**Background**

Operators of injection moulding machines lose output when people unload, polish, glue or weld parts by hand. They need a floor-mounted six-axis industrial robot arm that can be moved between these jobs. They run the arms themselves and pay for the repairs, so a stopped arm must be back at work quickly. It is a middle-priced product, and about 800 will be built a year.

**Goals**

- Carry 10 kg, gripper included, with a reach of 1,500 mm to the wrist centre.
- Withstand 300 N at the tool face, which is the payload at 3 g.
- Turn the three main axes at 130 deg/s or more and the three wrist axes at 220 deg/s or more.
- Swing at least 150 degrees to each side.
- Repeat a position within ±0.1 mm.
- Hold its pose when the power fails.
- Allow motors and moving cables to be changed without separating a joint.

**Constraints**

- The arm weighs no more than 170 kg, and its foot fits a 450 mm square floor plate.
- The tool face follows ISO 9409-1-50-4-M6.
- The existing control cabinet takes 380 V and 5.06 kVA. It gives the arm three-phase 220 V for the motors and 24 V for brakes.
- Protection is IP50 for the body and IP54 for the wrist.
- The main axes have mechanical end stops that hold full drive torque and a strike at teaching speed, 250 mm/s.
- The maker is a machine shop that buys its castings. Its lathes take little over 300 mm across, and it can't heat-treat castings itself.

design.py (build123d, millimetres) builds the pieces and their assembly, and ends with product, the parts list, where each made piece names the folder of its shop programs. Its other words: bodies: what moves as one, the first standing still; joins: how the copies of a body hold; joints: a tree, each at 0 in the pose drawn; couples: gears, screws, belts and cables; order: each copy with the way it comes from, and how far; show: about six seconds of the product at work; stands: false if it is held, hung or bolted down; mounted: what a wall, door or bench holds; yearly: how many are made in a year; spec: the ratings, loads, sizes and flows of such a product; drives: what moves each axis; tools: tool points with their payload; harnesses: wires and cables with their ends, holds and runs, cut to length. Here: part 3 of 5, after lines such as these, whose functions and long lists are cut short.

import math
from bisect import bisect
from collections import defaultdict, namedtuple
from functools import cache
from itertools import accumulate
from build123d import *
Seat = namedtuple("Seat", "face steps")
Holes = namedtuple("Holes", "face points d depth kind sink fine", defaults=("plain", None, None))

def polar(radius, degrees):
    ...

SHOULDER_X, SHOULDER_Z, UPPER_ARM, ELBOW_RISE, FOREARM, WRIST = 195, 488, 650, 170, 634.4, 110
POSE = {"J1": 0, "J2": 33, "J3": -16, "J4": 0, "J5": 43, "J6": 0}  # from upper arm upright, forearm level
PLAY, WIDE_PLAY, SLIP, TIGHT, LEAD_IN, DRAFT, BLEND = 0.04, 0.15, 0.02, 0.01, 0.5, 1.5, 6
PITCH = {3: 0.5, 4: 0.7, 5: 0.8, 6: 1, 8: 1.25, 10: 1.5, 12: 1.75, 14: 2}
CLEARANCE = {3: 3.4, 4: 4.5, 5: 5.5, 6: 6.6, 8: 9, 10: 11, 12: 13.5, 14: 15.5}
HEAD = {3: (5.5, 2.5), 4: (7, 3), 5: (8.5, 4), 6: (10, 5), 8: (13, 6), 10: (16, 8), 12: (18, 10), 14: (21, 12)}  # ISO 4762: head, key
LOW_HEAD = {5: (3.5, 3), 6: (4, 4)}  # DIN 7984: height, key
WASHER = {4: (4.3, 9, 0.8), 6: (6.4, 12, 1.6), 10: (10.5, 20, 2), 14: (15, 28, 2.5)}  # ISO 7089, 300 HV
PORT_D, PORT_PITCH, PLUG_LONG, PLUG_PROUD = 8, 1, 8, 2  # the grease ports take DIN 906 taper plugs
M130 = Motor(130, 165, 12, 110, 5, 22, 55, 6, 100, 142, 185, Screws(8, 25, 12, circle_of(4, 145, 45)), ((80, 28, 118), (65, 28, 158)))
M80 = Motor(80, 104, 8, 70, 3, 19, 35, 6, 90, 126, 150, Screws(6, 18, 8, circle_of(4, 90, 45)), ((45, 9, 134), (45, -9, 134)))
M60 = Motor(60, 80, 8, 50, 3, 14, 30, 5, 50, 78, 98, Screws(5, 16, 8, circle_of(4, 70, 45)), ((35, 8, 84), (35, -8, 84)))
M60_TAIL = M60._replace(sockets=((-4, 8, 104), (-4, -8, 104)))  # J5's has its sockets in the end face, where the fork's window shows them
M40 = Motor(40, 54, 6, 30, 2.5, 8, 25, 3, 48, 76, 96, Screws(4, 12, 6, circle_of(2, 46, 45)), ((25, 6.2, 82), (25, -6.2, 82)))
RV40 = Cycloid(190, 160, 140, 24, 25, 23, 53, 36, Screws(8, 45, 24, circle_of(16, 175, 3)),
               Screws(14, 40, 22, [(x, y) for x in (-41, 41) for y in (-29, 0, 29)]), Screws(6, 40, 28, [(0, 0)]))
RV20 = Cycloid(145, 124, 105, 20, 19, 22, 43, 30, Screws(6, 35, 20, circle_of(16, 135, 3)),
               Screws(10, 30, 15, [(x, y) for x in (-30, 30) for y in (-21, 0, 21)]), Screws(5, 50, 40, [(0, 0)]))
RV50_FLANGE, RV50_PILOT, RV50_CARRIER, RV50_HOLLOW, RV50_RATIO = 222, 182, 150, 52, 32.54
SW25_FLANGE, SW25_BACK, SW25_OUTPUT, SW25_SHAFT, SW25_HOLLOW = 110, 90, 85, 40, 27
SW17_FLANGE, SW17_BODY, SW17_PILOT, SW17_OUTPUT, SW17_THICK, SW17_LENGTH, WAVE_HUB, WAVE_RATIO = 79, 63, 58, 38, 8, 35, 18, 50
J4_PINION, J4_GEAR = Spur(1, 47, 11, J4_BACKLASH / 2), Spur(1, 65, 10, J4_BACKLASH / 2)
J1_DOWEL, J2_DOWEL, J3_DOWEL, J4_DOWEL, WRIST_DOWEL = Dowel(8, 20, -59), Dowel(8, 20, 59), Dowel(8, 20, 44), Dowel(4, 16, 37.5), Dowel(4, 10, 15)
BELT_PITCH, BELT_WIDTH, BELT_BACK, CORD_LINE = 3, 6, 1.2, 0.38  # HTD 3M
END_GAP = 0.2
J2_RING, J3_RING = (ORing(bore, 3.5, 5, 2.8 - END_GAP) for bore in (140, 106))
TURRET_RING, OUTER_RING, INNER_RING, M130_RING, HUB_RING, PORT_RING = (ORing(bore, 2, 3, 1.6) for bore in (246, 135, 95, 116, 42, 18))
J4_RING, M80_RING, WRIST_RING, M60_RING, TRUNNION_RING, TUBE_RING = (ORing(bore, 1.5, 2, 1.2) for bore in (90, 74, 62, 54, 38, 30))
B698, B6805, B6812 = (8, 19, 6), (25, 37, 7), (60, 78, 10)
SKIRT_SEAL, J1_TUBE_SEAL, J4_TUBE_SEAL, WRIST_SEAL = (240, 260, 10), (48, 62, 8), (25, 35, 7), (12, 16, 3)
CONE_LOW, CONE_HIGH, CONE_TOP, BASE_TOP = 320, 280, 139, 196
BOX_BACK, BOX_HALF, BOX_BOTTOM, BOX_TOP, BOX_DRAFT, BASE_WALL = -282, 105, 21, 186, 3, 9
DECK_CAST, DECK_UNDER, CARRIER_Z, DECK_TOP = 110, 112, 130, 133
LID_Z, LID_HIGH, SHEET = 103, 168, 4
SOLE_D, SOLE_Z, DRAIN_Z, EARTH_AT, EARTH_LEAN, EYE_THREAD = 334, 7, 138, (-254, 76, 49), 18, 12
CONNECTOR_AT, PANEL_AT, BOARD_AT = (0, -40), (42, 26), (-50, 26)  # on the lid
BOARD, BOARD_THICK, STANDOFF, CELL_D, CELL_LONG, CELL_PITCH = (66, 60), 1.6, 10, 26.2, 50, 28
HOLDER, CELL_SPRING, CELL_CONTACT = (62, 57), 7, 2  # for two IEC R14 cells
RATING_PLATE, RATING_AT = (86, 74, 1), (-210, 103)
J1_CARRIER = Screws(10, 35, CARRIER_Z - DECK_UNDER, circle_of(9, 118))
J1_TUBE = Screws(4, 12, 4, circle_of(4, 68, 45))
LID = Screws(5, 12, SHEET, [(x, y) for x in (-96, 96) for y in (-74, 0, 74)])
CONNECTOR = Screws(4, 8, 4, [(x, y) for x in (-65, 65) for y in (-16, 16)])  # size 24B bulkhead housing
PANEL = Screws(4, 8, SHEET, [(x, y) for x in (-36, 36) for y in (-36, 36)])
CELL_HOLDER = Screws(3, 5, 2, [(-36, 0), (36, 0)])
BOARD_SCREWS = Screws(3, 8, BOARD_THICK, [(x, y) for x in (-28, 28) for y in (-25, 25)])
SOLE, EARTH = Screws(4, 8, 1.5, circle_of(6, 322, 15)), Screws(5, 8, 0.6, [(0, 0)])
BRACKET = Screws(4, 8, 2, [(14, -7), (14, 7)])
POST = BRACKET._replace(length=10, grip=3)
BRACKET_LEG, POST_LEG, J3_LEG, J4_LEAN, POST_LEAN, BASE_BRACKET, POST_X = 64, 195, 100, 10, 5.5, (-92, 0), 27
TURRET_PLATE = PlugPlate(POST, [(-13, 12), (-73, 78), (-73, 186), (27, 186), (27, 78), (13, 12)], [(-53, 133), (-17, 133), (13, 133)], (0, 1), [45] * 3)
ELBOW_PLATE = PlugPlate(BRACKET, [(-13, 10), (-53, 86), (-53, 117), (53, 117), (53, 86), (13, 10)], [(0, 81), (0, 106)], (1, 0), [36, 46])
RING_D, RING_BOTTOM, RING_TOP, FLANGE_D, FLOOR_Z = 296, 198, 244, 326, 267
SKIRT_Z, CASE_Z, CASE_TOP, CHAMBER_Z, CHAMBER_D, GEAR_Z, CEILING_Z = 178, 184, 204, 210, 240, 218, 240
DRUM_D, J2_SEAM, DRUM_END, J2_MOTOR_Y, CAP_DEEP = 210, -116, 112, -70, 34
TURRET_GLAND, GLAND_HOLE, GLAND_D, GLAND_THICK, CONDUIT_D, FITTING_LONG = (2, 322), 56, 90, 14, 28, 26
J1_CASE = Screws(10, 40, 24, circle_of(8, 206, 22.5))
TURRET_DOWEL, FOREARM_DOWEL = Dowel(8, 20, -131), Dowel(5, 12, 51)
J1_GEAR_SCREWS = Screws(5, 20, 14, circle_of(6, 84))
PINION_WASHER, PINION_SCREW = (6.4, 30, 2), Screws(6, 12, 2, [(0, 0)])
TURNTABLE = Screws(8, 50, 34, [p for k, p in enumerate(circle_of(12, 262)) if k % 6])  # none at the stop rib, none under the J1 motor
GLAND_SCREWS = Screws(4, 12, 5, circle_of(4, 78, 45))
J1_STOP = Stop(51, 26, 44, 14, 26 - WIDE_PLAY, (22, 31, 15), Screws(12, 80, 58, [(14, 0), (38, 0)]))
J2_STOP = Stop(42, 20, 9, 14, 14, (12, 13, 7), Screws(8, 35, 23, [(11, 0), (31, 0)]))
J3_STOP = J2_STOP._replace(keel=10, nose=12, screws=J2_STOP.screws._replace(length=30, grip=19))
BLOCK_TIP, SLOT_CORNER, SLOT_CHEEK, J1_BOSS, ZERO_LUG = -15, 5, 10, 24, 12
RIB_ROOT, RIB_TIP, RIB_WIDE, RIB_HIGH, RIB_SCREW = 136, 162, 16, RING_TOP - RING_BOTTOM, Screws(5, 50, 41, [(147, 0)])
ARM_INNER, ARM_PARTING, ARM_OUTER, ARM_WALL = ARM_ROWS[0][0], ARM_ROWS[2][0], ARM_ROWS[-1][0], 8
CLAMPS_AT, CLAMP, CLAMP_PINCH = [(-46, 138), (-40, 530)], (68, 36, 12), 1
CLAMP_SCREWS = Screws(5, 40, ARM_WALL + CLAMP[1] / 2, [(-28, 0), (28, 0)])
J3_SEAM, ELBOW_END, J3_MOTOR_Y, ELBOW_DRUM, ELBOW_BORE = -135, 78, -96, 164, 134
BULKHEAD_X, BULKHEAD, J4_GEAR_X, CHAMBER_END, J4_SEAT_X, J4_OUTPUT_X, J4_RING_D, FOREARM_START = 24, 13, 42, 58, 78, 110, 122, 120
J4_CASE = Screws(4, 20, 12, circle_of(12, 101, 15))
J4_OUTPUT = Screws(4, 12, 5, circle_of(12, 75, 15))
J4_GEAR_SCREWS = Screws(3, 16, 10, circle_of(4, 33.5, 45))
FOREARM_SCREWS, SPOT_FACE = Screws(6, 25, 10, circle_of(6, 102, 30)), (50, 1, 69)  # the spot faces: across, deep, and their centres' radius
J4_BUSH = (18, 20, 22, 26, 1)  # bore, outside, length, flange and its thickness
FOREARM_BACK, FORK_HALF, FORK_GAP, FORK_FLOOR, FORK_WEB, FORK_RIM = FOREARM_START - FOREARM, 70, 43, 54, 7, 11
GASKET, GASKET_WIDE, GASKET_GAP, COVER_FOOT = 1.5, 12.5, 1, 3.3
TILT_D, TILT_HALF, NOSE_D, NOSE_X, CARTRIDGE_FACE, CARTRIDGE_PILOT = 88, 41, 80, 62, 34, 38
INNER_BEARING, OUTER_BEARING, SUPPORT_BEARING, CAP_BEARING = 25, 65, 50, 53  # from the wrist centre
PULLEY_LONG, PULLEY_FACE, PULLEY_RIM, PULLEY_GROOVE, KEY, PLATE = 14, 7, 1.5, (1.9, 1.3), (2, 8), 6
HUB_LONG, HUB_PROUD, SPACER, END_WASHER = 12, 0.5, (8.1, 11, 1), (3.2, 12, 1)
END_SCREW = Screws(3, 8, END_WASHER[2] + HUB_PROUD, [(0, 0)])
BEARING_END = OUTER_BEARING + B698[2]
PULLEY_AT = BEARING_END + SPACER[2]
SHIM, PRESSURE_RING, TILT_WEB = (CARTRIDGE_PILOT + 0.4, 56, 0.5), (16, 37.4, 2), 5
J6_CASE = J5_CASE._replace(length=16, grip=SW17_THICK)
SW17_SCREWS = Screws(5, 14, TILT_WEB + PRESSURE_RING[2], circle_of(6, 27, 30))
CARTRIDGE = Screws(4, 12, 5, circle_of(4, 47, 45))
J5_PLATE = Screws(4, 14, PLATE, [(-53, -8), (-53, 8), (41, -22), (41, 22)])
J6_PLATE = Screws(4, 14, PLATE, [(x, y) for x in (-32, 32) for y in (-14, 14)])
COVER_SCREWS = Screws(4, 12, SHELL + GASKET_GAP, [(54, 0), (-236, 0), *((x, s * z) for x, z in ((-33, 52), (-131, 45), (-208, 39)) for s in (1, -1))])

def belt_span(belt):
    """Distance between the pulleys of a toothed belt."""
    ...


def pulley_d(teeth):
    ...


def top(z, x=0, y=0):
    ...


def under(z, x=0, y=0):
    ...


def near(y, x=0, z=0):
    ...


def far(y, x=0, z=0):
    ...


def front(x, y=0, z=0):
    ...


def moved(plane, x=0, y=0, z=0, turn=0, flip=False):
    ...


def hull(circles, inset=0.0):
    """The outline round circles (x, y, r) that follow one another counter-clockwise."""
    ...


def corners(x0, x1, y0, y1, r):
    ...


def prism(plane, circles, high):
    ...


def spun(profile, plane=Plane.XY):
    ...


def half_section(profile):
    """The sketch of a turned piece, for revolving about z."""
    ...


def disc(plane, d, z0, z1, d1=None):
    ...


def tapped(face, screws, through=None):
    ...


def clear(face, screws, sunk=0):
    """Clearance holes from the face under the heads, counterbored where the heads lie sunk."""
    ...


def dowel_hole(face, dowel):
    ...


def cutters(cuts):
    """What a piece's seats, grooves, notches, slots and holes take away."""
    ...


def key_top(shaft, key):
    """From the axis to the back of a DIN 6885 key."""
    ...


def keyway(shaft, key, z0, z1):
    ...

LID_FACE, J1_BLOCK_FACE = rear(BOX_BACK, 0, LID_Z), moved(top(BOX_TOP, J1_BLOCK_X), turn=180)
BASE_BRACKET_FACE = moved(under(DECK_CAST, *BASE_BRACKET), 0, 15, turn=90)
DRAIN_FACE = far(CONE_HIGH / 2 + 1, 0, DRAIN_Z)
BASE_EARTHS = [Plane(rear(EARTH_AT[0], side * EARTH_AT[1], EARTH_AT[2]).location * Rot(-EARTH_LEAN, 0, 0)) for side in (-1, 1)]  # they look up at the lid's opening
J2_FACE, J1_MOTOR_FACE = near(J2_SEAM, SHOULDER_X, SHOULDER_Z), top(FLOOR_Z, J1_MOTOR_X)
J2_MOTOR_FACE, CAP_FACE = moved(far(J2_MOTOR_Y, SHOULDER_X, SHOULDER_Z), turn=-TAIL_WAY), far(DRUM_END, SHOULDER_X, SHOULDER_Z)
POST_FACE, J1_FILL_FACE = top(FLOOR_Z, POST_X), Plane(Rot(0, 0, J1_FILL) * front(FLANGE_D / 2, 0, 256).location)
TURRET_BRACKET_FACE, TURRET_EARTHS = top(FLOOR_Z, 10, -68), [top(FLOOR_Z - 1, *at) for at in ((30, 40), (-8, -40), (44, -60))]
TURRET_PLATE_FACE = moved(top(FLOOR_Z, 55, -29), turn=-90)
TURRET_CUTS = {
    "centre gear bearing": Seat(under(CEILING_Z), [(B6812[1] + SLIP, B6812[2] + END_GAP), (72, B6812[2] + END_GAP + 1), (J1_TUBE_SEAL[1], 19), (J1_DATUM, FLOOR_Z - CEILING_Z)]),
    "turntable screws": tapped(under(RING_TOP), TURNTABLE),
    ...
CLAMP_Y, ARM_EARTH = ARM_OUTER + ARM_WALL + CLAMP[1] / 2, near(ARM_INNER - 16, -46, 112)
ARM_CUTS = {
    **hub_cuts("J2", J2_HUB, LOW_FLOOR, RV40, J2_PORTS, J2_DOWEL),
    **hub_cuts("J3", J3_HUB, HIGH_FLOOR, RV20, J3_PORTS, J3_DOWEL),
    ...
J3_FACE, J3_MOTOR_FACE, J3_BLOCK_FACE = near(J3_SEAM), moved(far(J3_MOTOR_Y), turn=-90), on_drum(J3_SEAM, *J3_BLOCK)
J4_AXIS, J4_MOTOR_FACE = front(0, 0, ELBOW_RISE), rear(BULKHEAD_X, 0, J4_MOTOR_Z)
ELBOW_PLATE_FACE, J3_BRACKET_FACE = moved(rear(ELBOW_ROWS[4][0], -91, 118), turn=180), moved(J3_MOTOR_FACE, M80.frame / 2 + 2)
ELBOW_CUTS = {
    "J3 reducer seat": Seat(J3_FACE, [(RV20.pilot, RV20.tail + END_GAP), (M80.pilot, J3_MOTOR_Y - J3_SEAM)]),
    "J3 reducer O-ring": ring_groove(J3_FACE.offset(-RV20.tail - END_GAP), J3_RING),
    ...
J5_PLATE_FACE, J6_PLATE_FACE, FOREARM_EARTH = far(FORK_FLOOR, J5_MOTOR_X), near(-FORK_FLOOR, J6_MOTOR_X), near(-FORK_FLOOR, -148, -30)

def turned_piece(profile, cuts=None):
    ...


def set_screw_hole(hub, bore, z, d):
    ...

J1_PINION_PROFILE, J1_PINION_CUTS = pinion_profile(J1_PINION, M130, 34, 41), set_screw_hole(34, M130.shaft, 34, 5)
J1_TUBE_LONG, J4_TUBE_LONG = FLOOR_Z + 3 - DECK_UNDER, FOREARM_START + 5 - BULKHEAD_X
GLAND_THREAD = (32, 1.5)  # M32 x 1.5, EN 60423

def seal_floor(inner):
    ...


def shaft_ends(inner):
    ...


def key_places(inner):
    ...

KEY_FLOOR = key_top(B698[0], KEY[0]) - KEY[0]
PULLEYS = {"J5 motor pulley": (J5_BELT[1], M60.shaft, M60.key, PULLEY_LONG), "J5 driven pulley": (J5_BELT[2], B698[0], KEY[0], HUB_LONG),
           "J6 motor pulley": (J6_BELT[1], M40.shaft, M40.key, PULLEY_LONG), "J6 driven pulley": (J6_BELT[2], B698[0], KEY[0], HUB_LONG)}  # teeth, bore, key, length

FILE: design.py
def pulley_profile(teeth, bore, long):
    """The two pulleys of a belt have their rims on opposite sides."""
    d, rim = pulley_d(teeth), PULLEY_FACE + PULLEY_RIM
    return [(bore, 0, 0.3), (d, 0, 0.3), (d, PULLEY_FACE), (round(d) + 5, PULLEY_FACE), (round(d) + 5, rim), (bore + 10, rim), (bore + 10, long, 0.3), (bore, long, 0.3)]


def pulley_cuts(bore, long=PULLEY_LONG):
    """Only a motor's pulley has a set screw."""
    return set_screw_hole(bore + 10, bore, long - 2.8, 3) if long == PULLEY_LONG else {}


def tooth_space():
    """The round groove of an HTD pulley with its rounded edges; the origin lies on the rim."""
    half, tip = PULLEY_GROOVE[0] / 2, PULLEY_GROOVE[1] - PULLEY_GROOVE[0] / 2
    with BuildLine(mode=Mode.PRIVATE) as line:
        ThreePointArc((-tip, half), (-tip - half, 0), (-tip, -half))
        for side in (1, -1):
            RadiusArc((0, side * (half + tip)), (-tip, side * half), side * tip)
        Polyline((0, half + tip), (1, 0), (0, -half - tip))
    return Face(line.wire())


def pulley(teeth, bore, key, long):
    space = tooth_space()
    with BuildPart() as wheel:
        revolve(half_section(pulley_profile(teeth, bore, long)))
        with BuildSketch():
            with PolarLocations(pulley_d(teeth) / 2, teeth):
                add(space)
        extrude(amount=PULLEY_FACE, mode=Mode.SUBTRACT)
        add([keyway(bore, key, 0, long), *cutters(pulley_cuts(bore, long))], mode=Mode.SUBTRACT)
    return wheel.part


def make_j5_motor_pulley():
    return pulley(*PULLEYS["J5 motor pulley"])


def make_j5_driven_pulley():
    return pulley(*PULLEYS["J5 driven pulley"])


def make_j6_motor_pulley():
    return pulley(*PULLEYS["J6 motor pulley"])


def make_j6_driven_pulley():
    return pulley(*PULLEYS["J6 driven pulley"])


# ================================================================ milled pieces
def block_outline(stop, tip):
    """Square at the tip, and rounded behind like its slot."""
    half = (stop.wide - WIDE_PLAY) / 2
    fore, aft = (corners(tip, stop.long - END_GAP, -half, half, r) for r in (1, SLOT_CORNER))
    return [fore[0], *aft[1:3], fore[3]]


def block_cuts(stop):
    return {"screws": clear(under(-stop.keel), stop.screws)}


def buffer_seats(stop):
    step = (stop.wide - stop.nose) / 2
    return [[(x, side * stop.wide / 2, step) for x in (BLOCK_TIP - 5, BLOCK_TIP + stop.buffer[0])] for side in (1, -1)]


def stop_block(stop):
    """Its nose reaches over the seam of J2 or J3, and has a buffer on each side."""
    with BuildPart() as block:
        with BuildSketch(top(-stop.keel)):
            add(Face(hull(block_outline(stop, BLOCK_TIP))))
            add([Face(hull(seat)) for seat in buffer_seats(stop)], mode=Mode.SUBTRACT)
        extrude(amount=stop.keel + stop.high)
        with Locations((0, 0, stop.high - stop.buffer[1])):
            Box(-BLOCK_TIP, stop.wide, stop.keel, align=(Align.MAX, Align.CENTER, Align.MAX), mode=Mode.SUBTRACT)
        add(cutters(block_cuts(stop)), mode=Mode.SUBTRACT)
    return block.part


def make_stop_block():
    return stop_block(J2_STOP)


def make_j3_stop_block():
    return stop_block(J3_STOP)


def make_j1_stop_block():
    """It stands behind the turntable, under the turret's tail."""
    with BuildPart() as block:
        with BuildSketch(top(-J1_STOP.keel)):
            add(Face(hull(block_outline(J1_STOP, 0))))
        extrude(amount=J1_STOP.keel + J1_STOP.high)
        add(cutters(block_cuts(J1_STOP)), mode=Mode.SUBTRACT)
    return block.part


CLAMP_OUTLINE = corners(-CLAMP[0] / 2, CLAMP[0] / 2, CLAMP_PINCH, CLAMP[1] / 2 + 2, 1)
CLAMP_CUTS = {"seat": Seat(top(CLAMP[2] / 2), [(CONDUIT_D, CLAMP[2])]), "lead-in": Seat(under(-CLAMP[2] / 2), [(CONDUIT_D, 1)]),
              "threads": tapped(near(CLAMP_PINCH), CLAMP_SCREWS, CLAMP[1] / 2 + 2 - CLAMP_PINCH)}


def make_conduit_clamp():
    """It is laid behind the conduit, and pinches it as its two screws draw it down on the arm's saddle."""
    with BuildPart() as clamp:
        with BuildSketch():
            add(Face(hull(CLAMP_OUTLINE)))
        extrude(amount=CLAMP[2] / 2, both=True)
        add(cutters(CLAMP_CUTS), mode=Mode.SUBTRACT)
    return clamp.part


# ================================================================ sheet pieces
# outline, windows and holes (x, y, diameter) of the flat ones
def holes_for(screws, at=(0, 0), d=None):
    return [(at[0] + x, at[1] + y, d or CLEARANCE[screws.d]) for x, y in screws.points]


def window(at, wide, high, r):
    return corners(at[0] - wide / 2, at[0] + wide / 2, at[1] - high / 2, at[1] + high / 2, r)


def slots_for(screws):
    return [[(x - 1.5, y, CLEARANCE[screws.d] / 2), (x + 1.5, y, CLEARANCE[screws.d] / 2)] for x, y in screws.points]


LID_FLAT = (window((0, 0), 2 * BOX_HALF + 2, LID_HIGH, 6), [window(CONNECTOR_AT, 112, 35, 3), window(PANEL_AT, 84, HOLDER[1] + 3, 3)], holes_for(LID))
LID_EARTH = under(0, 79, -40)
LID_CUTS = {
    "connector screws": tapped(top(SHEET, *CONNECTOR_AT), CONNECTOR, SHEET),
    "panel screws": tapped(top(SHEET, *PANEL_AT), PANEL, SHEET),
    "standoffs": Holes(top(SHEET, *BOARD_AT), BOARD_SCREWS.points, 4.2, SHEET, "through"),
    "earth screw": tapped(LID_EARTH, EARTH, SHEET),
}
PANEL_FLAT, PANEL_CUTS = (window((0, 0), 92, 83, 5), [], holes_for(PANEL)), {"holder screws": tapped(under(0), CELL_HOLDER, SHEET)}
RATING_FLAT = (window((0, 0), *RATING_PLATE[:2], 3), [], [])
J5_PLATE_FLAT = ([(-53, -8, 8), (-24, -24, 7), (41, -23, 8), (41, 23, 8), (-24, 24, 7), (-53, 8, 8)], slots_for(J5_PLATE), [(0, 0, M60.pilot + 0.3)])
J6_PLATE_FLAT = (window((0, 0), 80, 44, 5), slots_for(J6_PLATE), [(0, 0, M40.pilot + 0.3)])
J5_MOTOR_SEAT, J6_MOTOR_SEAT = moved(under(0), turn=180), moved(under(0), turn=-90)
J5_PLATE_CUTS = {"motor screws": tapped(J5_MOTOR_SEAT, M60.screws, PLATE)}
J6_PLATE_CUTS = {"motor screws": tapped(J6_MOTOR_SEAT, M40.screws, PLATE)}

def flat_piece(flat, thickness, cuts=None):
    outline, windows, holes = flat
    with BuildPart() as piece:
        with BuildSketch():
            add(Face(hull(outline)))
            for opening in windows:
                add(Face(hull(opening)), mode=Mode.SUBTRACT)
            for x, y, d in holes:
                with Locations((x, y)):
                    Circle(d / 2, mode=Mode.SUBTRACT)
        extrude(amount=thickness)
        if cuts:
            add(cutters(cuts), mode=Mode.SUBTRACT)
    return piece.part


def make_box_lid():
    return flat_piece(LID_FLAT, SHEET, LID_CUTS)


def make_battery_panel():
    return flat_piece(PANEL_FLAT, SHEET, PANEL_CUTS)


def make_sole_plate():
    """It shuts the base's hollow against dust."""
    return turned_piece([(0, 0), (SOLE_D, 0), (SOLE_D, SOLE.grip), (0, SOLE.grip)], {"screws": clear(top(SOLE.grip), SOLE)})


def bolted_ring(size, screws):
    bore, d, thick = size
    return turned_piece([(bore, 0), (d, 0), (d, thick), (bore, thick)], {"screws": clear(top(thick), screws)})


def make_cartridge_shim():
    """Cut from 0.3 to 0.7 mm stock; each cartridge gets the one that centres the mitre gears' contact at 0.06 mm of backlash."""
    return bolted_ring(SHIM, CARTRIDGE)


def make_j5_pressure_ring():
    """It spreads the force of the six output screws over the tilt body's web."""
    return bolted_ring(PRESSURE_RING, SW17_SCREWS)


def make_rating_plate():
    return flat_piece(RATING_FLAT, RATING_PLATE[2])


def make_j5_motor_plate():
    return flat_piece(J5_PLATE_FLAT, PLATE, J5_PLATE_CUTS)


def make_j6_motor_plate():
    return flat_piece(J6_PLATE_FLAT, PLATE, J6_PLATE_CUTS)


def make_encoder_board():
    """It gathers the six encoder cables, feeds them from the two cells and earths their screens on the lid."""
    return flat_piece((window((0, 0), *BOARD, 2), [], holes_for(BOARD_SCREWS, d=3.2)), BOARD_THICK)


BRACKET_FOOT, BRACKET_WIDE, TIE_NOTCH, TIE_DROP, TIE_SLOT, TIE_BRIDGE = 22, 26, 6, 10, (4, 3), 10


def angle_section(leg, t, lean=0):
    """A foot and a leg, bent at a radius of one thickness."""
    inner, tip = (t * math.tan(math.radians(45 - lean / 2)), t), Vector(polar(leg, 90 + lean))
    with BuildSketch(Plane.XZ) as side:
        Polygon((0, 0), (BRACKET_FOOT, 0), (BRACKET_FOOT, t), inner, tip + Vector(polar(t, lean)), tip, align=None)
        fillet(side.vertices().sort_by_distance(inner)[0], t)
        fillet(side.vertices().sort_by_distance((0, 0))[0], 2 * t)
    return side.sketch


def bracket(leg, screws=BRACKET, lean=0):
    """An angle with a waist and a slot near its tip for a cable tie."""
    t, tilt = screws.grip, Rot(0, -lean, 0)
    with BuildPart() as angle:
        extrude(angle_section(leg, t, lean), BRACKET_WIDE / 2, both=True)
        with BuildSketch(Plane(tilt * front(0, 0, leg - TIE_DROP).location)):
            with Locations((BRACKET_WIDE / 2, 0), (-BRACKET_WIDE / 2, 0)):
                Rectangle(2 * TIE_NOTCH, TIE_NOTCH)
            SlotCenterToCenter(*TIE_SLOT)
        extrude(amount=t, mode=Mode.SUBTRACT)
        with Locations(*screws.points):
            Hole(CLEARANCE[screws.d] / 2)
    return angle.part


def make_tie_bracket():
    return bracket(BRACKET_LEG)


def make_j3_tie_bracket():
    """It reaches along the J3 motor, and holds its leads just behind their plugs."""
    return bracket(J3_LEG)


def make_j4_tie_bracket():
    """It leans in, so that the wrist's wires are tied on the J4 axis."""
    return bracket(BRACKET_LEG, lean=J4_LEAN)


def make_cable_post():
    """It leans in, so that the base's wires are tied on the J1 axis."""
    return bracket(POST_LEG, POST, POST_LEAN)


def tie_place(plate, lane, side):
    """The middle of a plug pair (side 0), or of the bridge before (-1) or behind it (1), on the plate's leg."""
    return Vector(plate.lanes[lane]) + Vector(plate.along) * side * plate.reaches[lane]


def tie_slots(plate):
    along, across = Vector(plate.along) * TIE_SLOT[0] / 2, Vector(plate.along[::-1]) * TIE_BRIDGE / 2
    middles = [tie_place(plate, lane, side) + across * edge for lane in range(len(plate.lanes)) for side in (-1, 1) for edge in (-1, 1)]
    return [[(end.X, end.Y, TIE_SLOT[1] / 2) for end in (middle - along, middle + along)] for middle in middles]


def plug_plate(plate):
    """The plug pairs lie on it, and the cables of both halves are tied down just behind them."""
    t, half = plate.screws.grip, BRACKET_WIDE / 2
    with BuildPart() as angle:
        extrude(angle_section(plate.leg[0][1], t), half, both=True)
        with BuildSketch(front(0)):
            Polygon(*reversed(plate.leg), align=None)
            add([Face(hull(slot)) for slot in tie_slots(plate)], mode=Mode.SUBTRACT)
        extrude(amount=t)
        with Locations(*plate.screws.points):
            Hole(CLEARANCE[plate.screws.d] / 2)
    return angle.part


def make_turret_plug_plate():
    return plug_plate(TURRET_PLATE)


def make_elbow_plug_plate():
    return plug_plate(ELBOW_PLATE)


# ================================================================ bought units
def motor_outline(motor, size=1.0):
    """The frame's square with its corners cut back for the flange screws."""
    across = math.hypot(*motor.screws.points[0]) - HEAD[motor.screws.d][0] / 2 - 1.5
    a, b = size * motor.frame / 2, size * (across * math.sqrt(2) - motor.frame / 2)
    return Face(Wire.make_polygon([(a, -b), (a, b), (b, a), (-b, a), (-a, b), (-a, -b), (-b, -a), (b, -a)]))


def stator(motor):
    with BuildPart() as case:
        with BuildSketch():
            Rectangle(motor.frame, motor.frame)
            Circle(motor.corner / 2, mode=Mode.INTERSECT)
        extrude(amount=motor.flange)
        extrude(motor_outline(motor), motor.stator)
        revolve(half_section([(0, -motor.spigot), (motor.pilot - PLAY, -motor.spigot, LEAD_IN), (motor.pilot - PLAY, 0), (0, 0)]))
        add(disc(Plane.XY, motor.frame / 2 + 1, motor.flange + 4, motor.stator), mode=Mode.SUBTRACT)
        Hole(motor.shaft / 2 + PLAY)
        add(cutters({"screws": clear(top(motor.flange), motor.screws)}), mode=Mode.SUBTRACT)
    return case.part


def shaft_thread(motor, unit):
    return {"gear screw": tapped(under(-motor.reach), unit.gear_screw)}


def rotor(motor, unit=None):
    d, start, end, tail = motor.shaft - 0.01, motor.flange + 4.5, motor.stator - 0.5, motor.length - 8
    with BuildPart() as shaft:
        revolve(half_section([(0, -motor.reach), (d, -motor.reach, LEAD_IN), (d, start), (motor.frame / 2, start), (motor.frame / 2, end), (d, end), (d, tail), (0, tail)]))
        with BuildSketch(front(0, 0, -0.66 * motor.reach)):
            SlotOverall(0.55 * motor.reach, motor.key - 0.02, rotation=90)
        extrude(amount=key_top(motor.shaft, motor.key))
        if unit:
            add(cutters(shaft_thread(motor, unit)), mode=Mode.SUBTRACT)
    return shaft.part


def socket_face(motor, which):
    """The mouth of the power (0) or the encoder (1) socket: round ones look outward, flat ones along the motor."""
    out, side, back = motor.sockets[which]
    return front(out, side, back) if motor is M130 else moved((top if motor is M60_TAIL else under)(back, out, side), turn=90)


def socket(motor, which):
    face = socket_face(motor, which)
    if motor is M130:
        return spun([(0, -20), (24 - 7 * which, -20), (24 - 7 * which, 0, 1), (17 - 6 * which, 0), (17 - 6 * which, -1), (0, -1)], face)
    return prism(face.offset(-12), corners(-6, 6, -4.5, 4.5 if motor is M60_TAIL else 14, 1), 12).cut(prism(face.offset(-6), corners(-5, 5, -3.5, 3.5, 0.5), 6))


def brake(motor):
    with BuildPart() as case:
        extrude(top(motor.stator) * motor_outline(motor, 0.98), motor.brake - motor.stator)
        Hole(motor.shaft / 2 + PLAY, motor.length)
        if motor is M130:
            add(socket(motor, 0))
    return case.part


def encoder(motor):
    with BuildPart() as cap:
        extrude(top(motor.brake) * motor_outline(motor, 0.85 if motor is M130 else 0.95), motor.length - motor.brake)
        chamfer(cap.edges().group_by(Axis.Z)[-1], motor.frame / 40)
        Hole(motor.shaft / 2 + PLAY, motor.length - 7)
        add([socket(motor, which) for which in ((1,) if motor is M130 else (0, 1))])
    return cap.part


def cycloid_case(unit):
    d, front_end = unit.pilot - PLAY, unit.thick + unit.nose
    return turned_piece([(unit.output - 12, -unit.tail), (d, -unit.tail, 1), (d, 0), (unit.flange, 0), (unit.flange, unit.thick, LEAD_IN), (d, unit.thick), (d, front_end, 1),
                         (unit.output + PLAY, front_end), (unit.output + PLAY, 5 - unit.tail), (unit.output - 12, 5 - unit.tail)],
                        {"screws": clear(top(unit.thick), unit.case_screws)})


def carrier_cuts(unit, ports, dowel):
    return {"screws": tapped(top(unit.face), unit.output_screws), "dowel": dowel_hole(top(unit.face), dowel),
            "grease ways": Holes(top(unit.face), ports, 9, unit.face + unit.tail, "through")}


def cycloid_carrier(unit, ports, dowel):
    back = 5.1 - unit.tail
    return turned_piece([(unit.hub + 1, back), (unit.output - PLAY, back), (unit.output - PLAY, unit.face, LEAD_IN), (unit.hub + 1, unit.face)], carrier_cuts(unit, ports, dowel))


def cycloid_input(unit, motor, shaft_end):
    head = shaft_end + unit.gear_screw.grip
    with BuildPart() as gear:
        revolve(half_section([(motor.shaft, -30, 1), (unit.hub, -30, 1), (unit.hub, shaft_end + 8), (22, shaft_end + 14), (22, head, 1),
                              (CLEARANCE[unit.gear_screw.d], head), (CLEARANCE[unit.gear_screw.d], shaft_end), (motor.shaft, shaft_end)]))
        add(keyway(motor.shaft, motor.key, -30, shaft_end), mode=Mode.SUBTRACT)
    return gear.part


RV50_CASE_CUTS, RV50_INPUT_CUTS = {"screws": clear(top(CASE_Z), J1_CASE)}, {"screws": tapped(top(GEAR_Z), J1_GEAR_SCREWS)}
RV50_CARRIER_CUTS = {"screws": tapped(under(CARRIER_Z), J1_CARRIER), "dowel": dowel_hole(under(CARRIER_Z), J1_DOWEL)}
SW25_OUTPUT_CUTS = {"screws": tapped(top(J4_OUTPUT_X), J4_OUTPUT), "dowel": dowel_hole(top(J4_OUTPUT_X), J4_DOWEL)}
SW25_INPUT_CUTS = {"screws": tapped(under(J4_GEAR_X + J4_GEAR.width), J4_GEAR_SCREWS)}
SW17_OUTPUT_CUTS = {"screws": tapped(top(SW17_LENGTH), SW17_SCREWS), "dowel": dowel_hole(top(SW17_LENGTH), WRIST_DOWEL)}
SW17_CASE_CUTS = {"screws": clear(top(SW17_THICK), J6_CASE)._replace(sink=(12, SW17_LENGTH))}  # a flute runs along the body over each screw


def make_j1_reducer_case():
    d, low = RV50_PILOT - PLAY, DECK_TOP + 2
    return turned_piece([(RV50_CARRIER + PLAY, low), (d, low, 1), (d, CASE_Z - J1_CASE.grip), (RV50_FLANGE, CASE_Z - J1_CASE.grip, 1), (RV50_FLANGE, CASE_Z), (d, CASE_Z), (d, CASE_TOP, 1),
                         (136, CASE_TOP), (136, CASE_TOP - 4), (RV50_CARRIER + PLAY, CASE_TOP - 4)], RV50_CASE_CUTS)


def make_j1_reducer_carrier():
    d, high = RV50_CARRIER - PLAY, CASE_TOP - 4.1
    return turned_piece([(RV50_HOLLOW, CARRIER_Z), (d, CARRIER_Z, 1), (d, high), (70 + PLAY, high), (70 + PLAY, 150), (RV50_HOLLOW, 150)], RV50_CARRIER_CUTS)


def make_j1_reducer_input():
    return turned_piece([(RV50_HOLLOW, 150.1), (70 - PLAY, 150.1), (70 - PLAY, CASE_TOP + 1), (98, CASE_TOP + 1), (98, GEAR_Z), (60 - PLAY, GEAR_Z),
                         (60 - PLAY, GEAR_Z + 3, LEAD_IN), (RV50_HOLLOW, GEAR_Z + 3)], RV50_INPUT_CUTS)


def make_j4_reducer_case():
    heads = J4_SEAT_X + J4_CASE.grip
    return turned_piece([(SW25_SHAFT + PLAY, 60), (SW25_BACK - PLAY, 60, 1), (SW25_BACK - PLAY, J4_SEAT_X), (SW25_FLANGE, J4_SEAT_X, LEAD_IN), (SW25_FLANGE, heads),
                         (SW25_OUTPUT + PLAY, heads), (SW25_OUTPUT + PLAY, 66), (SW25_SHAFT + PLAY, 66)], {"screws": clear(top(heads), J4_CASE)})


def make_j4_reducer_output():
    d = SW25_OUTPUT - PLAY
    return turned_piece([(SW25_SHAFT + PLAY, 66.1), (d, 66.1), (d, J4_OUTPUT_X, LEAD_IN), (SW25_HOLLOW, J4_OUTPUT_X), (SW25_HOLLOW, 106), (SW25_SHAFT + PLAY, 106),
                         (SW25_SHAFT + PLAY, 96), (62, 96), (62, 84), (SW25_SHAFT + PLAY, 84)], SW25_OUTPUT_CUTS)


def make_j4_wave_generator():
    d, back = SW25_SHAFT - PLAY, J4_GEAR_X + J4_GEAR.width
    return turned_piece([(SW25_HOLLOW, back), (d, back, LEAD_IN), (d, 85), (61, 85), (61, 95), (d, 95), (d, 105.9), (SW25_HOLLOW, 105.9)], SW25_INPUT_CUTS)


def make_wrist_reducer_case():
    body, end = SW17_BODY - PLAY, SW17_LENGTH - 4
    return turned_piece([(48, -2), (SW17_PILOT - PLAY, -2, LEAD_IN), (SW17_PILOT - PLAY, 0), (SW17_FLANGE, 0), (SW17_FLANGE, SW17_THICK), (body, SW17_THICK), (body, end, 1),
                         (SW17_OUTPUT + PLAY, end), (SW17_OUTPUT + PLAY, end - 3), (46, end - 3), (46, 0), (48, 0)], SW17_CASE_CUTS)


def make_wrist_reducer_output():
    d, step = SW17_OUTPUT - PLAY, SW17_LENGTH - 7.1
    return turned_piece([(43, 10), (45, 10), (45, step), (d, step), (d, SW17_LENGTH, LEAD_IN), (0, SW17_LENGTH), (0, 27), (15, 27), (15, 22.5), (43, 22.5)], SW17_OUTPUT_CUTS)


def make_wrist_wave_generator():
    with BuildPart() as cam:
        with BuildSketch(top(10)):
            Ellipse(21.4, 20.8)
        extrude(amount=6)
        add(disc(Plane.XY, WAVE_HUB, 16, 22))
        add([disc(Plane.XY, B698[0], 10, 22), keyway(B698[0], KEY[0], 10, 22)], mode=Mode.SUBTRACT)
    return cam.part


def belt(teeth):
    """Drawn along the tips of the pulleys' teeth."""
    wheels = [(0, 0, pulley_d(teeth[2]) / 2), (-belt_span(teeth), 0, pulley_d(teeth[1]) / 2)]
    with BuildPart() as loop:
        extrude(Face(hull(wheels, -BELT_BACK), [hull(wheels)]), BELT_WIDTH)
    return loop.part


def race(size, gap=0.0):
    """The line between a bearing's rings; the balls are a band in the outer one."""
    bore, d, width = size
    land, balls = (bore + share * (d - bore) + 2 * gap for share in (0.32, 0.26))
    return [(land, 0), (land, width / 3 - gap), (balls, width / 3 - gap), (balls, 2 * width / 3 + gap), (land, 2 * width / 3 + gap), (land, width)]


def inner_ring(size):
    bore, _, width = size
    return turned_piece([(bore, 0, 0.3), *race(size), (bore, width, 0.3)])


def outer_ring(size):
    _, d, width = size
    return turned_piece([(d, 0, 0.3), (d, width, 0.3), *reversed(race(size, PLAY))])


def lip_seal(size):
    shaft, d, width = size[0], size[1] + 0.2, size[2]  # the rubber case is made oversize
    return turned_piece([(shaft + 1, 0), (d, 0, 0.3), (d, width, LEAD_IN), (d - 3, width), (d - 3, 2), (shaft + 4, 2), (shaft + 3, width - 1), (shaft + 1, width - 1),
                         (shaft - 0.3, width - 2), (shaft - 0.3, width - 3)])


def make_wrist_shaft_seal():
    shaft, d, width = WRIST_SEAL[0], WRIST_SEAL[1] + 0.1, WRIST_SEAL[2]  # the rubber case is made oversize
    return turned_piece([(shaft + 1, 0), (d, 0, 0.3), (d, width), (d - 1.4, width), (d - 1.4, 1), (shaft + 1.8, 1), (shaft + 1, width - 0.4),
                         (shaft - 0.2, width - 0.8), (shaft - 0.2, width - 1.2)])


def make_j4_tube_bush():
    """One in each mouth of the tube keeps the wires off the steel."""
    bore, d, long, flange, thick = J4_BUSH
    return turned_piece([(bore, thick - long, 0.3), (d + PLAY, thick - long, 0.3), (d + PLAY, 0), (flange, 0), (flange, thick), (bore, thick, 0.8)])


def make_dust_cap():
    """It shuts the fork's zero pin hole, and is drawn out for mastering."""
    return turned_piece([(0, -6), (4.1, -6, LEAD_IN), (4.1, 0), (6, 0), (6, 3, LEAD_IN), (0, 3)])


def o_ring(ring):
    with BuildPart() as seal:
        Torus((ring.bore + ring.cord) / 2, ring.cord / 2)
    return seal.part


def socket_screw(profile, key, deep):
    with BuildPart() as screw:
        revolve(half_section(profile))
        with BuildSketch(top(profile[-1][1])):
            RegularPolygon(key / 2, 6, major_radius=False)
        extrude(amount=-deep, mode=Mode.SUBTRACT)
    return screw.part


def cap_screw(d, length):
    head, key = HEAD[d]
    return socket_screw([(0, -length), (d, -length, min(0.12 * d, 0.6)), (d, 0), (head, 0), (head, d, 0.09 * d), (0, d)], key, 0.55 * d)


def low_screw(d, length):
    head, (high, key) = HEAD[d][0], LOW_HEAD[d]
    return socket_screw([(0, -length), (d, -length, 0.6), (d, 0), (head, 0), (head, high, 0.09 * d), (0, high)], key, 0.5 * d)


def set_screw(d, length):
    return socket_screw([(0, -length), (d, -length, 0.12 * d), (d, 0), (0, 0)], d / 2, d / 2)


def make_grease_plug():
    """Its thread tapers 1:16 and wedges tight in the port's parallel one; drawn plain."""
    return Pos(0, 0, PLUG_PROUD) * set_screw(PORT_D, PLUG_LONG)


def washer(bore, d, thick):
    return turned_piece([(bore, 0), (d, 0), (d, thick), (bore, thick)])


def pin(d, length):
    """Drawn without the few thousandths of its m6 oversize."""
    return turned_piece([(0, 0), (d, 0, d / 10), (d, length, d / 10), (0, length)])


def buffer(stop):
    with BuildPart() as pad:
        with BuildSketch():
            RectangleRounded(*stop.buffer[:2], 1)
        extrude(amount=stop.buffer[2])
    return pad.part


def make_key():
    with BuildPart() as key:
        with BuildSketch():
            SlotOverall(KEY[1] - 0.02, KEY[0] - 0.02, rotation=90)
        extrude(amount=KEY[0])
    return key.part


def make_standoff():
    return turned_piece([(3, 0), (4.2, 0), (4.2, STANDOFF), (3, STANDOFF)])


def make_cell():
    return turned_piece([(0, 0), (CELL_D, 0, 1), (CELL_D, CELL_LONG, 1), (0, CELL_LONG)])


CELL_FACES = [front((CELL_SPRING - CELL_CONTACT - CELL_LONG) / 2, side * CELL_PITCH / 2, CELL_HOLDER.grip + CELL_D / 2) for side in (1, -1)]


def make_cell_holder():
    floor = CELL_HOLDER.grip
    with BuildPart() as holder:
        with BuildSketch():
            RectangleRounded(80, 12, 3)
        extrude(amount=floor)
        with BuildSketch():
            RectangleRounded(*HOLDER, 1)
        extrude(amount=floor + 0.65 * CELL_D)
        for face in CELL_FACES:
            add(disc(face, CELL_D, -CELL_SPRING, CELL_LONG + CELL_CONTACT), mode=Mode.SUBTRACT)
            add([disc(face, 7, -CELL_SPRING, 0, 5), disc(face, 6, CELL_LONG, CELL_LONG + CELL_CONTACT)])
        add(cutters({"screws": clear(top(floor), CELL_HOLDER)}), mode=Mode.SUBTRACT)
    return holder.part


INSERTS, INSERT_BACK = {"Power insert": (20, 68), "Signal insert": (-35, 38)}, 16  # middle and length along the housing
PE_TERMINAL = under(-INSERT_BACK - 8, 29)


def make_connector_housing():
    with BuildPart() as housing:
        with BuildSketch():
            RectangleRounded(140, 43, 4)
        extrude(amount=CONNECTOR.grip)
        with BuildSketch():
            RectangleRounded(119, 42, 4)
        extrude(amount=28)
        add([prism(Plane.XY, window((x, 0), length, 33, 2), 28) for x, length in INSERTS.values()], mode=Mode.SUBTRACT)
        with BuildSketch(near(0)):  # locking levers
            for side in (1, -1):
                add(Face(hull([(side * 38, 15, 6), (side * 50, 36, 4)])))
        levers = extrude(amount=23, both=True, mode=Mode.PRIVATE)
        add(levers.cut(Solid.make_box(140, 41, 60, top(0, -70, -20.5))))
        add(cutters({"screws": clear(top(CONNECTOR.grip), CONNECTOR)}), mode=Mode.SUBTRACT)
    return housing.part


def insert(name):
    with BuildPart() as block:
        with BuildSketch(top(-INSERT_BACK)):
            RectangleRounded(INSERTS[name][1], 33, 2)
        extrude(amount=INSERT_BACK + 24)
        with Locations(top(24)):
            with GridLocations(8, 5, INSERTS[name][1] // 9, 6):
                Hole(1.3, 10)
        if name == "Power insert":  # the earth contact stands ahead of the poles, and has a double screw terminal behind
            add(prism(PE_TERMINAL.offset(-8), window((0, 0), 8, 18, 1), 8))
            add(prism(top(24, INSERTS[name][1] / 2 - 2), window((0, 0), 2, 10, 0.5), 4))
    return block.part


def make_conduit_fitting():
    thread = GLAND_THREAD[0]
    with BuildPart() as fitting:
        with BuildSketch():
            RegularPolygon(23, 6, major_radius=False)
        extrude(amount=6)
        revolve(half_section([(0, -12), (thread, -12, 1), (thread, 0), (40, 0), (40, 10), (46, 10, 1), (46, 20, 1), (38, FITTING_LONG), (0, FITTING_LONG)]))
        Hole(CONDUIT_D / 2)
    return fitting.part


# ================================================================ where each link stands
BASE = Location()
TURRET = Rot(0, 0, POSE["J1"])
ARM = TURRET * Pos(SHOULDER_X, 0, SHOULDER_Z) * Rot(0, -POSE["J2"], 0)
ELBOW = ARM * Pos(0, 0, UPPER_ARM) * Rot(0, -POSE["J3"], 0)
FORK = ELBOW * Pos(FOREARM, 0, ELBOW_RISE) * Rot(POSE["J4"], 0, 0)
TILT = FORK * Rot(0, -POSE["J5"], 0)
FLANGE = TILT * Rot(POSE["J6"], 0, 0)

PLACES, BODIES, JOINS, EARTHS, SOCKETS = defaultdict(list), defaultdict(list), [], {}, {}
BACK = (0, 0, -1)


def on(link, plane=Plane.XY, **shift):
    return link * moved(plane, **shift).location


def spot(at, *point):
    return [round(v, 3) for v in (at * Pos(*point or (0, 0, 0))).position]


def heading(at, way=(0, 0, 1)):
    return [round(v, 6) for v in (at * Pos(*way)).position - at.position]


def copy_of(piece, body, at):
    PLACES[piece].append(at)
    BODIES[body].append(f"{piece}-{len(PLACES[piece])}")
    return BODIES[body][-1]


def fit(piece, body, at, travel=60, way=(0, 0, 1), join=None):
    """A step of the order: one piece comes to its place from the given way."""
    name = copy_of(piece, body, at)
    if join:
        JOINS.append([name, *join])
    return {"put": [name], "from": heading(at, way), "travel": travel}


def fit_unit(parts, travel, way=(0, 0, 1)):
    return {"put": [copy_of(*part) for part in parts], "from": heading(parts[0][2], way), "travel": travel}


def screw_in(screws, body, face, travel=20, kind="Screw"):
    """The screws of one joint; face is where their thread begins."""
    names = [copy_of(f"{kind} M{screws.d}x{screws.length}", body, face * Pos(x, y, screws.grip)) for x, y in screws.points]
    return {"put": names, "from": heading(face), "travel": screws.length + travel}


def built_aside(name, steps, at, travel, way=(0, 0, 1)):
    return [{"group": name, "steps": steps}, {"put": [f"@{name}"], "from": heading(at, way), "travel": travel}]


def last(piece):
    return f"{piece}-{len(PLACES[piece])}"


def fit_ring(ring, body, face, travel=60):
    gap = END_GAP if ring in (J2_RING, J3_RING) else 0
    return fit(f"O-ring {ring.bore}x{ring.cord}", body, face * Pos(0, 0, (gap - ring.depth) / 2), travel)


def fit_spigot_ring(ring, body, face):
    return fit(f"O-ring {ring.bore}x{ring.cord}", body, face * Pos(0, 0, -ring.width / 2))


def fit_hub_rings(axis):
    grooves = ((HUB_RING, "O-ring"), (PORT_RING, "port O-ring 1"), (PORT_RING, "port O-ring 2"))
    return [fit_ring(ring, "upper arm", on(ARM, ARM_CUTS[f"{axis} {name}"].face), 80) for ring, name in grooves]


def screw_on_washers(screws, body, face):
    """Hard washers spread the screws' force on the aluminium, and bridge the slots of the motor plates."""
    washers = [copy_of(f"Washer M{screws.d}", body, face * Pos(x, y, screws.grip)) for x, y in screws.points]
    return [{"put": washers, "from": heading(face), "travel": 50}, screw_in(screws, body, face * Pos(0, 0, WASHER[screws.d][2]), 50)]


def fit_dowel(dowel, body, face, into):
    return fit(f"Dowel {dowel.d}x{dowel.length}", body, face * Pos(dowel.radius, 0, -dowel.length / 2), 30, join=(into, "press"))


def fit_bearing(number, at, shaft, housing, travel, way=(0, 0, 1)):
    """shaft and housing: (body, the ring's seat, how it is held). One ring is pressed; the other slides into place in retaining compound."""
    step = fit_unit([(f"Bearing {number} inner", shaft[0], at), (f"Bearing {number} outer", housing[0], at)], travel, way)
    JOINS.extend([name, *seat[1:]] for name, seat in zip(step["put"], (shaft, housing)))
    return step


def fit_motor(motor, axis, body, at):
    parts = (("stator", body), ("rotor", f"{axis} rotor"), ("brake", body), ("tail encoder" if motor is M60_TAIL else "encoder", body))
    step = fit_unit([(f"Motor {motor.frame} {part}", carrier, at) for part, carrier in parts], 60)
    SOCKETS[axis] = step["put"][2 if motor is M130 else 3], step["put"][3]
    return step


def geared_motor(axis, motor, unit, body, seat, travel):
    """The reducer's input gear is screwed to the motor on the bench, and goes in and out with it."""
    at = MOTORS[axis][1]
    steps = [fit_motor(motor, axis, body, at), fit(f"{axis} reducer input gear", f"{axis} rotor", on(at, under(seat))),
             screw_in(unit.gear_screw, f"{axis} rotor", on(at, under(-motor.reach)))]
    return built_aside(f"{axis} motor", steps, at, travel)


def fit_keyed(piece, cuts, body, at, way):
    """A motor's pinion or pulley, and the set screw that holds it along its shaft."""
    hole = cuts["set screw"]
    length = round(hole.depth - 3 * PITCH[hole.d])
    return [fit(piece, body, at, 60, way), fit(f"Set screw M{hole.d}x{length}", body, on(at, hole.face), 20)]


def fit_stop(block, stop, body, face):
    """The cabinet's soft limits brake each axis inside its range. Past them a buffer takes a strike at teaching speed and the drive's peak torque.
    A strike at working speed is a crash: block, buffers and screws are renewed, and lug, slot and reducer are inspected."""
    pad, tip = ("J1 stop buffer", 0) if stop is J1_STOP else ("Stop buffer", BLOCK_TIP)
    at, steps = (tip + stop.buffer[0] / 2, stop.high - stop.buffer[1] / 2), [fit(block, body, face)]
    steps += [fit(pad, body, on(face, side), 20, join=(last(block), "glue")) for side in (far(stop.nose / 2, *at), near(-stop.nose / 2, *at))]
    return [*built_aside(f"{body} stop", steps, face, 30), screw_in(stop.screws, body, face * Pos(0, 0, -stop.keel))]


def fit_earth(name, body, face, travel=40):
    """One screw for each earth wire's ring, on a serrated washer."""
    steps = [fit("Earth washer", body, face, travel), fit("Earth screw", body, face * Pos(0, 0, EARTH.grip), travel)]
    EARTHS[name] = last("Earth screw"), PLACES["Earth screw"][-1]
    return steps


def shaft_unit(housing, body, shaft, runs, at, inner):
    """A wrist shaft in its housing: the seal, two bearings, their spacers and the keys."""
    steps = [fit(housing, body, at), fit("Wrist shaft seal", body, on(at, under(seal_floor(inner))), 20, join=(last(housing), "press")), fit(shaft, runs, at, 80, BACK)]
    seats = (runs, last(shaft), "glue"), (body, last(housing), "press")
    return [*steps, fit_bearing(698, at * Pos(0, 0, inner), *seats, 25, BACK), fit_bearing(698, at * Pos(0, 0, OUTER_BEARING), *seats, 25),
            *(fit("Spacer ring", runs, on(at, face), 20) for face in (under(inner), top(BEARING_END))),
            *(fit("Key", runs, on(at, front(KEY_FLOOR, 0, z)), 15) for z in key_places(inner))]


def fit_hub(piece, runs, at, end, way=(0, 0, 1)):
    """A gear, pulley or wave generator on the end of a wrist shaft, with its washer and screw."""
    return [fit(piece, runs, at, 40, way), fit("End washer", runs, end * Pos(0, 0, HUB_PROUD), 20), screw_in(END_SCREW, runs, end)]


def bevel_unit(name, runs, at):
    steps = [*shaft_unit("Bevel cartridge", "tilt body", "Bevel shaft", runs, at, INNER_BEARING),
             *fit_hub("Mitre gear", runs, at, on(at, shaft_ends(INNER_BEARING)[0]), BACK),
             fit("Cartridge shim", "tilt body", at * Pos(0, 0, CARTRIDGE_FACE), 40, BACK)]
    return [*built_aside(name, steps, at, 80), screw_in(CARTRIDGE, "tilt body", at * Pos(0, 0, CARTRIDGE_FACE), 50)]


def wrist_motor(axis, motor, plate_face, seat, plate_screws):
    plate = on(FORK, plate_face)
    wheel = on(plate, under(PULLEY_AT + PULLEY_FACE - FORK_FLOOR), turn=math.degrees(math.atan2(-seat.x_dir.Y, seat.x_dir.X)))
    steps = [fit(f"{axis} motor plate", "forearm", plate), fit_motor(motor, axis, "forearm", on(plate, seat)), screw_in(motor.screws, "forearm", on(plate, seat), motor.length),
             *fit_keyed(f"{axis} motor pulley", pulley_cuts(motor.shaft), f"{axis} rotor", wheel, BACK)]
    return [*built_aside(f"{axis} motor", steps, plate, 130), *screw_on_washers(plate_screws, "forearm", plate)]


def fit_belt_cover(face):
    return [fit("Cover gasket", "forearm", face, join=("Forearm-1", "glue")),  # self-adhesive
            fit("Belt cover", "forearm", face * Pos(0, 0, GASKET_GAP)), screw_in(COVER_SCREWS, "forearm", face)]


def fit_gland(body, face):
    return [fit("Gland plate", body, face, 20), screw_in(GLAND_SCREWS, body, face), fit("Conduit fitting", body, face * Pos(0, 0, GLAND_THICK), 30)]


MOTORS = {"J1": (M130, on(TURRET, J1_MOTOR_FACE)), "J2": (M130, on(TURRET, J2_MOTOR_FACE)), "J3": (M80, on(ELBOW, J3_MOTOR_FACE)),
          "J4": (M60, on(ELBOW, J4_MOTOR_FACE)), "J5": (M60_TAIL, on(on(FORK, J5_PLATE_FACE), J5_MOTOR_SEAT)), "J6": (M40, on(on(FORK, J6_PLATE_FACE), J6_MOTOR_SEAT))}
M1, M2, M3, M4 = (MOTORS[axis][1] for axis in ("J1", "J2", "J3", "J4"))
J2_SEAT, J3_SEAT, J4_LINE = on(TURRET, J2_FACE), on(ELBOW, J3_FACE), on(ELBOW, J4_AXIS)
J4_INPUT, J4_HUB = J4_LINE * Rot(0, 0, 90 + 90 / J4_GEAR.teeth), on(FORK, front(J4_OUTPUT_X - FOREARM))
J5_LINE, TRUNNION, NOSE = on(FORK, far(0)), on(TILT, near(0)), on(TILT, front(0))
TOOL = on(FLANGE, front(NOSE_X + SW17_LENGTH))
LID_AT = LID_FACE.location
SOCKET_AT, CELLS_AT = on(LID_AT, top(SHEET, *CONNECTOR_AT)), on(LID_AT, under(SHEET, *PANEL_AT))
BOARD_PLACE = on(LID_AT, under(SHEET - STANDOFF, *BOARD_AT))
CAP_END, OUTER_END = shaft_ends(CAP_BEARING)
BOX_LEAN = math.degrees(math.atan2(BOX_DRAFT, BOX_TOP - BOX_BOTTOM))
RATING_PLACE = Pos(RATING_AT[0], -BOX_HALF, BOX_BOTTOM) * Rot(90 - BOX_LEAN, 0, 0) * Pos(0, RATING_AT[1] - BOX_BOTTOM)

def fit_clamp(at, pocket):
    """A clamp goes in at the pocket, behind the conduit, and slides along it to the saddle's lip."""
    name = copy_of("Conduit clamp", "upper arm", ARM * Pos(at[0], CLAMP_Y - CLAMP_PINCH, at[1]))
    return [{"put": [name], "path": [heading(ARM, (pocket[0] - at[0], 0, pocket[1] - at[1])), heading(ARM, (0, -70, 0))]},
            screw_in(CLAMP_SCREWS, "upper arm", on(ARM, near(ARM_OUTER + CLAMP_SCREWS.grip, *at)))]


def fit_in_flute(x, y):
    """A forearm screw is laid into its flute from the side, onto a hard washer."""
    face, (d, length, grip, _) = on(FORK, front(FOREARM_BACK)), FOREARM_SCREWS
    return [fit(f"Washer M{d}", "forearm", face * Pos(x, y, grip), 30),
            {"put": [copy_of(f"Screw M{d}x{length}", "forearm", face * Pos(x, y, grip + WASHER[d][2]))], "path": [heading(face, (0, 0, length + 5)), heading(face, (x, y, 0))]}]


# Screws are zinc-flake coated and go in with medium thread locker. They are of class 12.9 at the reducers, the forearm and the J1 stop,
# 10.9 with low heads and at the turntable, where 2 diameters of thread lie in the turret, and 8.8 elsewhere.
# Those of the moulded covers have a nylon patch instead, as the liquid cracks PC-ABS; the earth screws have their serrated washers.
# Grease keeps each O-ring in its groove until its joint is shut.
ORDER = [
    fit("Base", "base", BASE),
    fit("Skirt seal", "base", on(BASE, under(BASE_TOP - 1)), 30, BACK, join=("Base-1", "press")),
    *fit_stop("J1 stop block", J1_STOP, "base", on(BASE, J1_BLOCK_FACE)),
    *(fit_ring(ring, "base", on(BASE, top(CARRIER_Z)), 80) for ring in (OUTER_RING, INNER_RING)),
    # J1: the reducer, turntable and turret are joined first, then lowered into the base, which stands on an open trestle
    *built_aside("swing unit", [
        fit("Turret", "turret", TURRET),
        fit("J1 tube seal", "turret", on(TURRET, under(CEILING_Z + 19)), 40, join=("Turret-1", "press")),
        fit_ring(TURRET_RING, "turret", on(TURRET, under(RING_TOP))),
        *built_aside("J1 gearbox", [
            fit("Turntable", "turret", TURRET),
            fit_dowel(TURRET_DOWEL, "turret", on(TURRET, top(RING_TOP)), "Turntable-1"),
            fit_unit([("J1 reducer case", "turret", TURRET), ("J1 reducer carrier", "base", BASE), ("J1 reducer input", "J1 input", TURRET)], 60, BACK),
            screw_in(J1_CASE, "turret", on(TURRET, under(CASE_Z)), 30),
            fit_dowel(J1_DOWEL, "base", on(BASE, under(CARRIER_Z)), "J1 reducer carrier-1"),
            fit("J1 centre gear", "J1 input", on(TURRET, top(GEAR_Z))),
            screw_in(J1_GEAR_SCREWS, "J1 input", on(TURRET, top(GEAR_Z))),
            fit_bearing(6812, on(TURRET, top(CEILING_Z)), ("J1 input", "J1 centre gear-1", "press"), ("turret", "Turret-1", "glue"), 30),
        ], TURRET, 80, BACK),
        screw_in(TURNTABLE, "turret", on(TURRET, under(RING_TOP))),
        fit("Stop rib", "turret", on(TURRET, top(RING_BOTTOM)), 40, (1, 0, 0)),
        screw_in(RIB_SCREW, "turret", on(TURRET, under(RING_TOP))),
    ], BASE, 120),
    screw_in(J1_CARRIER, "base", on(BASE, under(CARRIER_Z)), 110),
    fit_ring(M60_RING, "base", on(BASE, under(DECK_UNDER)), 120),
    fit("J1 cable tube", "base", on(BASE, top(DECK_UNDER)), 280, BACK),
    screw_in(J1_TUBE, "base", on(BASE, under(DECK_UNDER)), 120),
    *(fit("J1 tube liner", "base", on(BASE, mouth), travel, join=("J1 cable tube-1", "press"))
      for mouth, travel in ((under(DECK_UNDER - J1_TUBE.grip), 200), (top(DECK_UNDER + J1_TUBE_LONG), 260))),
    fit("Tie bracket", "base", on(BASE, BASE_BRACKET_FACE), 120),
    screw_in(BRACKET, "base", on(BASE, BASE_BRACKET_FACE), 120),
    *fit_earth("base in", "base", on(BASE, BASE_EARTHS[0])),
    *fit_earth("base out", "base", on(BASE, BASE_EARTHS[1])),
    fit("Grease plug", "base", on(BASE, DRAIN_FACE, z=-1), 20),
    fit("Grease plug", "turret", on(TURRET, J1_FILL_FACE), 20),
    fit("Cable post", "turret", on(TURRET, POST_FACE), 250),
    screw_in(POST, "turret", on(TURRET, POST_FACE), 220),
    fit("Tie bracket", "turret", on(TURRET, TURRET_BRACKET_FACE), 220),
    screw_in(BRACKET, "turret", on(TURRET, TURRET_BRACKET_FACE), 220),
    *(step for name, face in zip(("turret in", "turret to arm", "turret out"), TURRET_EARTHS) for step in fit_earth(name, "turret", on(TURRET, face), 220)),
    {"put": [copy_of("Turret plug plate", "turret", on(TURRET, TURRET_PLATE_FACE))], "path": [heading(TURRET, (0, 0, 15)), heading(TURRET, (-160, 0, 120))]},
    screw_in(TURRET_PLATE.screws, "turret", on(TURRET, TURRET_PLATE_FACE), 220),
    fit_ring(M130_RING, "turret", M1, 150),
    *built_aside("J1 motor", [
        fit_motor(M130, "J1", "turret", M1),
        *fit_keyed("J1 pinion", J1_PINION_CUTS, "J1 rotor", M1 * Pos(0, 0, -M130.reach), BACK),
        fit("Pinion washer", "J1 rotor", on(M1, under(-M130.reach)), 20),
        screw_in(PINION_SCREW, "J1 rotor", on(M1, under(-M130.reach)), kind="Low screw"),
    ], M1, 200),
    screw_in(M130.screws, "turret", M1, M130.length),
    # the sole is shut, and nothing after this is done from below: the base harness is threaded down the tube and drawn out through the connector box, as in a repair
    fit("Sole plate", "base", on(BASE, under(SOLE_Z)), 20),
    screw_in(SOLE, "base", on(BASE, under(SOLE_Z))),
    # J2
    fit_ring(J2_RING, "turret", on(TURRET, TURRET_CUTS["J2 reducer O-ring"].face)),
    fit_unit([("J2 reducer case", "turret", J2_SEAT), ("J2 reducer carrier", "upper arm", on(ARM, near(J2_SEAM)))], 60),
    screw_in(RV40.case_screws, "turret", J2_SEAT),
    fit_dowel(J2_DOWEL, "upper arm", on(ARM, near(J2_SEAM - RV40.face)), "J2 reducer carrier-1"),
    fit_ring(M130_RING, "turret", M2, 200),
    *geared_motor("J2", M130, RV40, "turret", J2_SEAM - J2_MOTOR_Y, 290),
    screw_in(M130.screws, "turret", M2, M130.length),
    *built_aside("upper arm", [
        fit("Upper arm", "upper arm", ARM),
        *fit_hub_rings("J2"),
        *fit_hub_rings("J3"),
        *fit_earth("upper arm", "upper arm", on(ARM, ARM_EARTH), 100),
    ], J2_SEAT, 90),
    *screw_on_washers(RV40.output_screws, "upper arm", on(ARM, near(J2_SEAM - RV40.face))),
    # J3 and J4 are built into the elbow housing on the bench
    *built_aside("elbow", [
        fit("Elbow housing", "elbow", ELBOW),
        fit_ring(J3_RING, "elbow", on(ELBOW, ELBOW_CUTS["J3 reducer O-ring"].face)),
        fit_unit([("J3 reducer case", "elbow", J3_SEAT), ("J3 reducer carrier", "upper arm", on(ARM, near(J3_SEAM, 0, UPPER_ARM)))], 60),
        screw_in(RV20.case_screws, "elbow", J3_SEAT),
        fit_dowel(J3_DOWEL, "upper arm", on(ARM, near(J3_SEAM - RV20.face, 0, UPPER_ARM)), "J3 reducer carrier-1"),
        fit("J3 tie bracket", "elbow", on(ELBOW, J3_BRACKET_FACE), 200),
        screw_in(BRACKET, "elbow", on(ELBOW, J3_BRACKET_FACE), 180),
        fit_ring(M80_RING, "elbow", M3, 200),
        *geared_motor("J3", M80, RV20, "elbow", J3_SEAM - J3_MOTOR_Y, 270),
        screw_in(M80.screws, "elbow", M3, 180),
        fit("J4 tube seal", "elbow", J4_LINE * Pos(0, 0, BULKHEAD_X + BULKHEAD - J4_TUBE_SEAL[2]), 100, join=("Elbow housing-1", "press")),
        fit_spigot_ring(J4_RING, "elbow", J4_LINE * Pos(0, 0, J4_SEAT_X)),
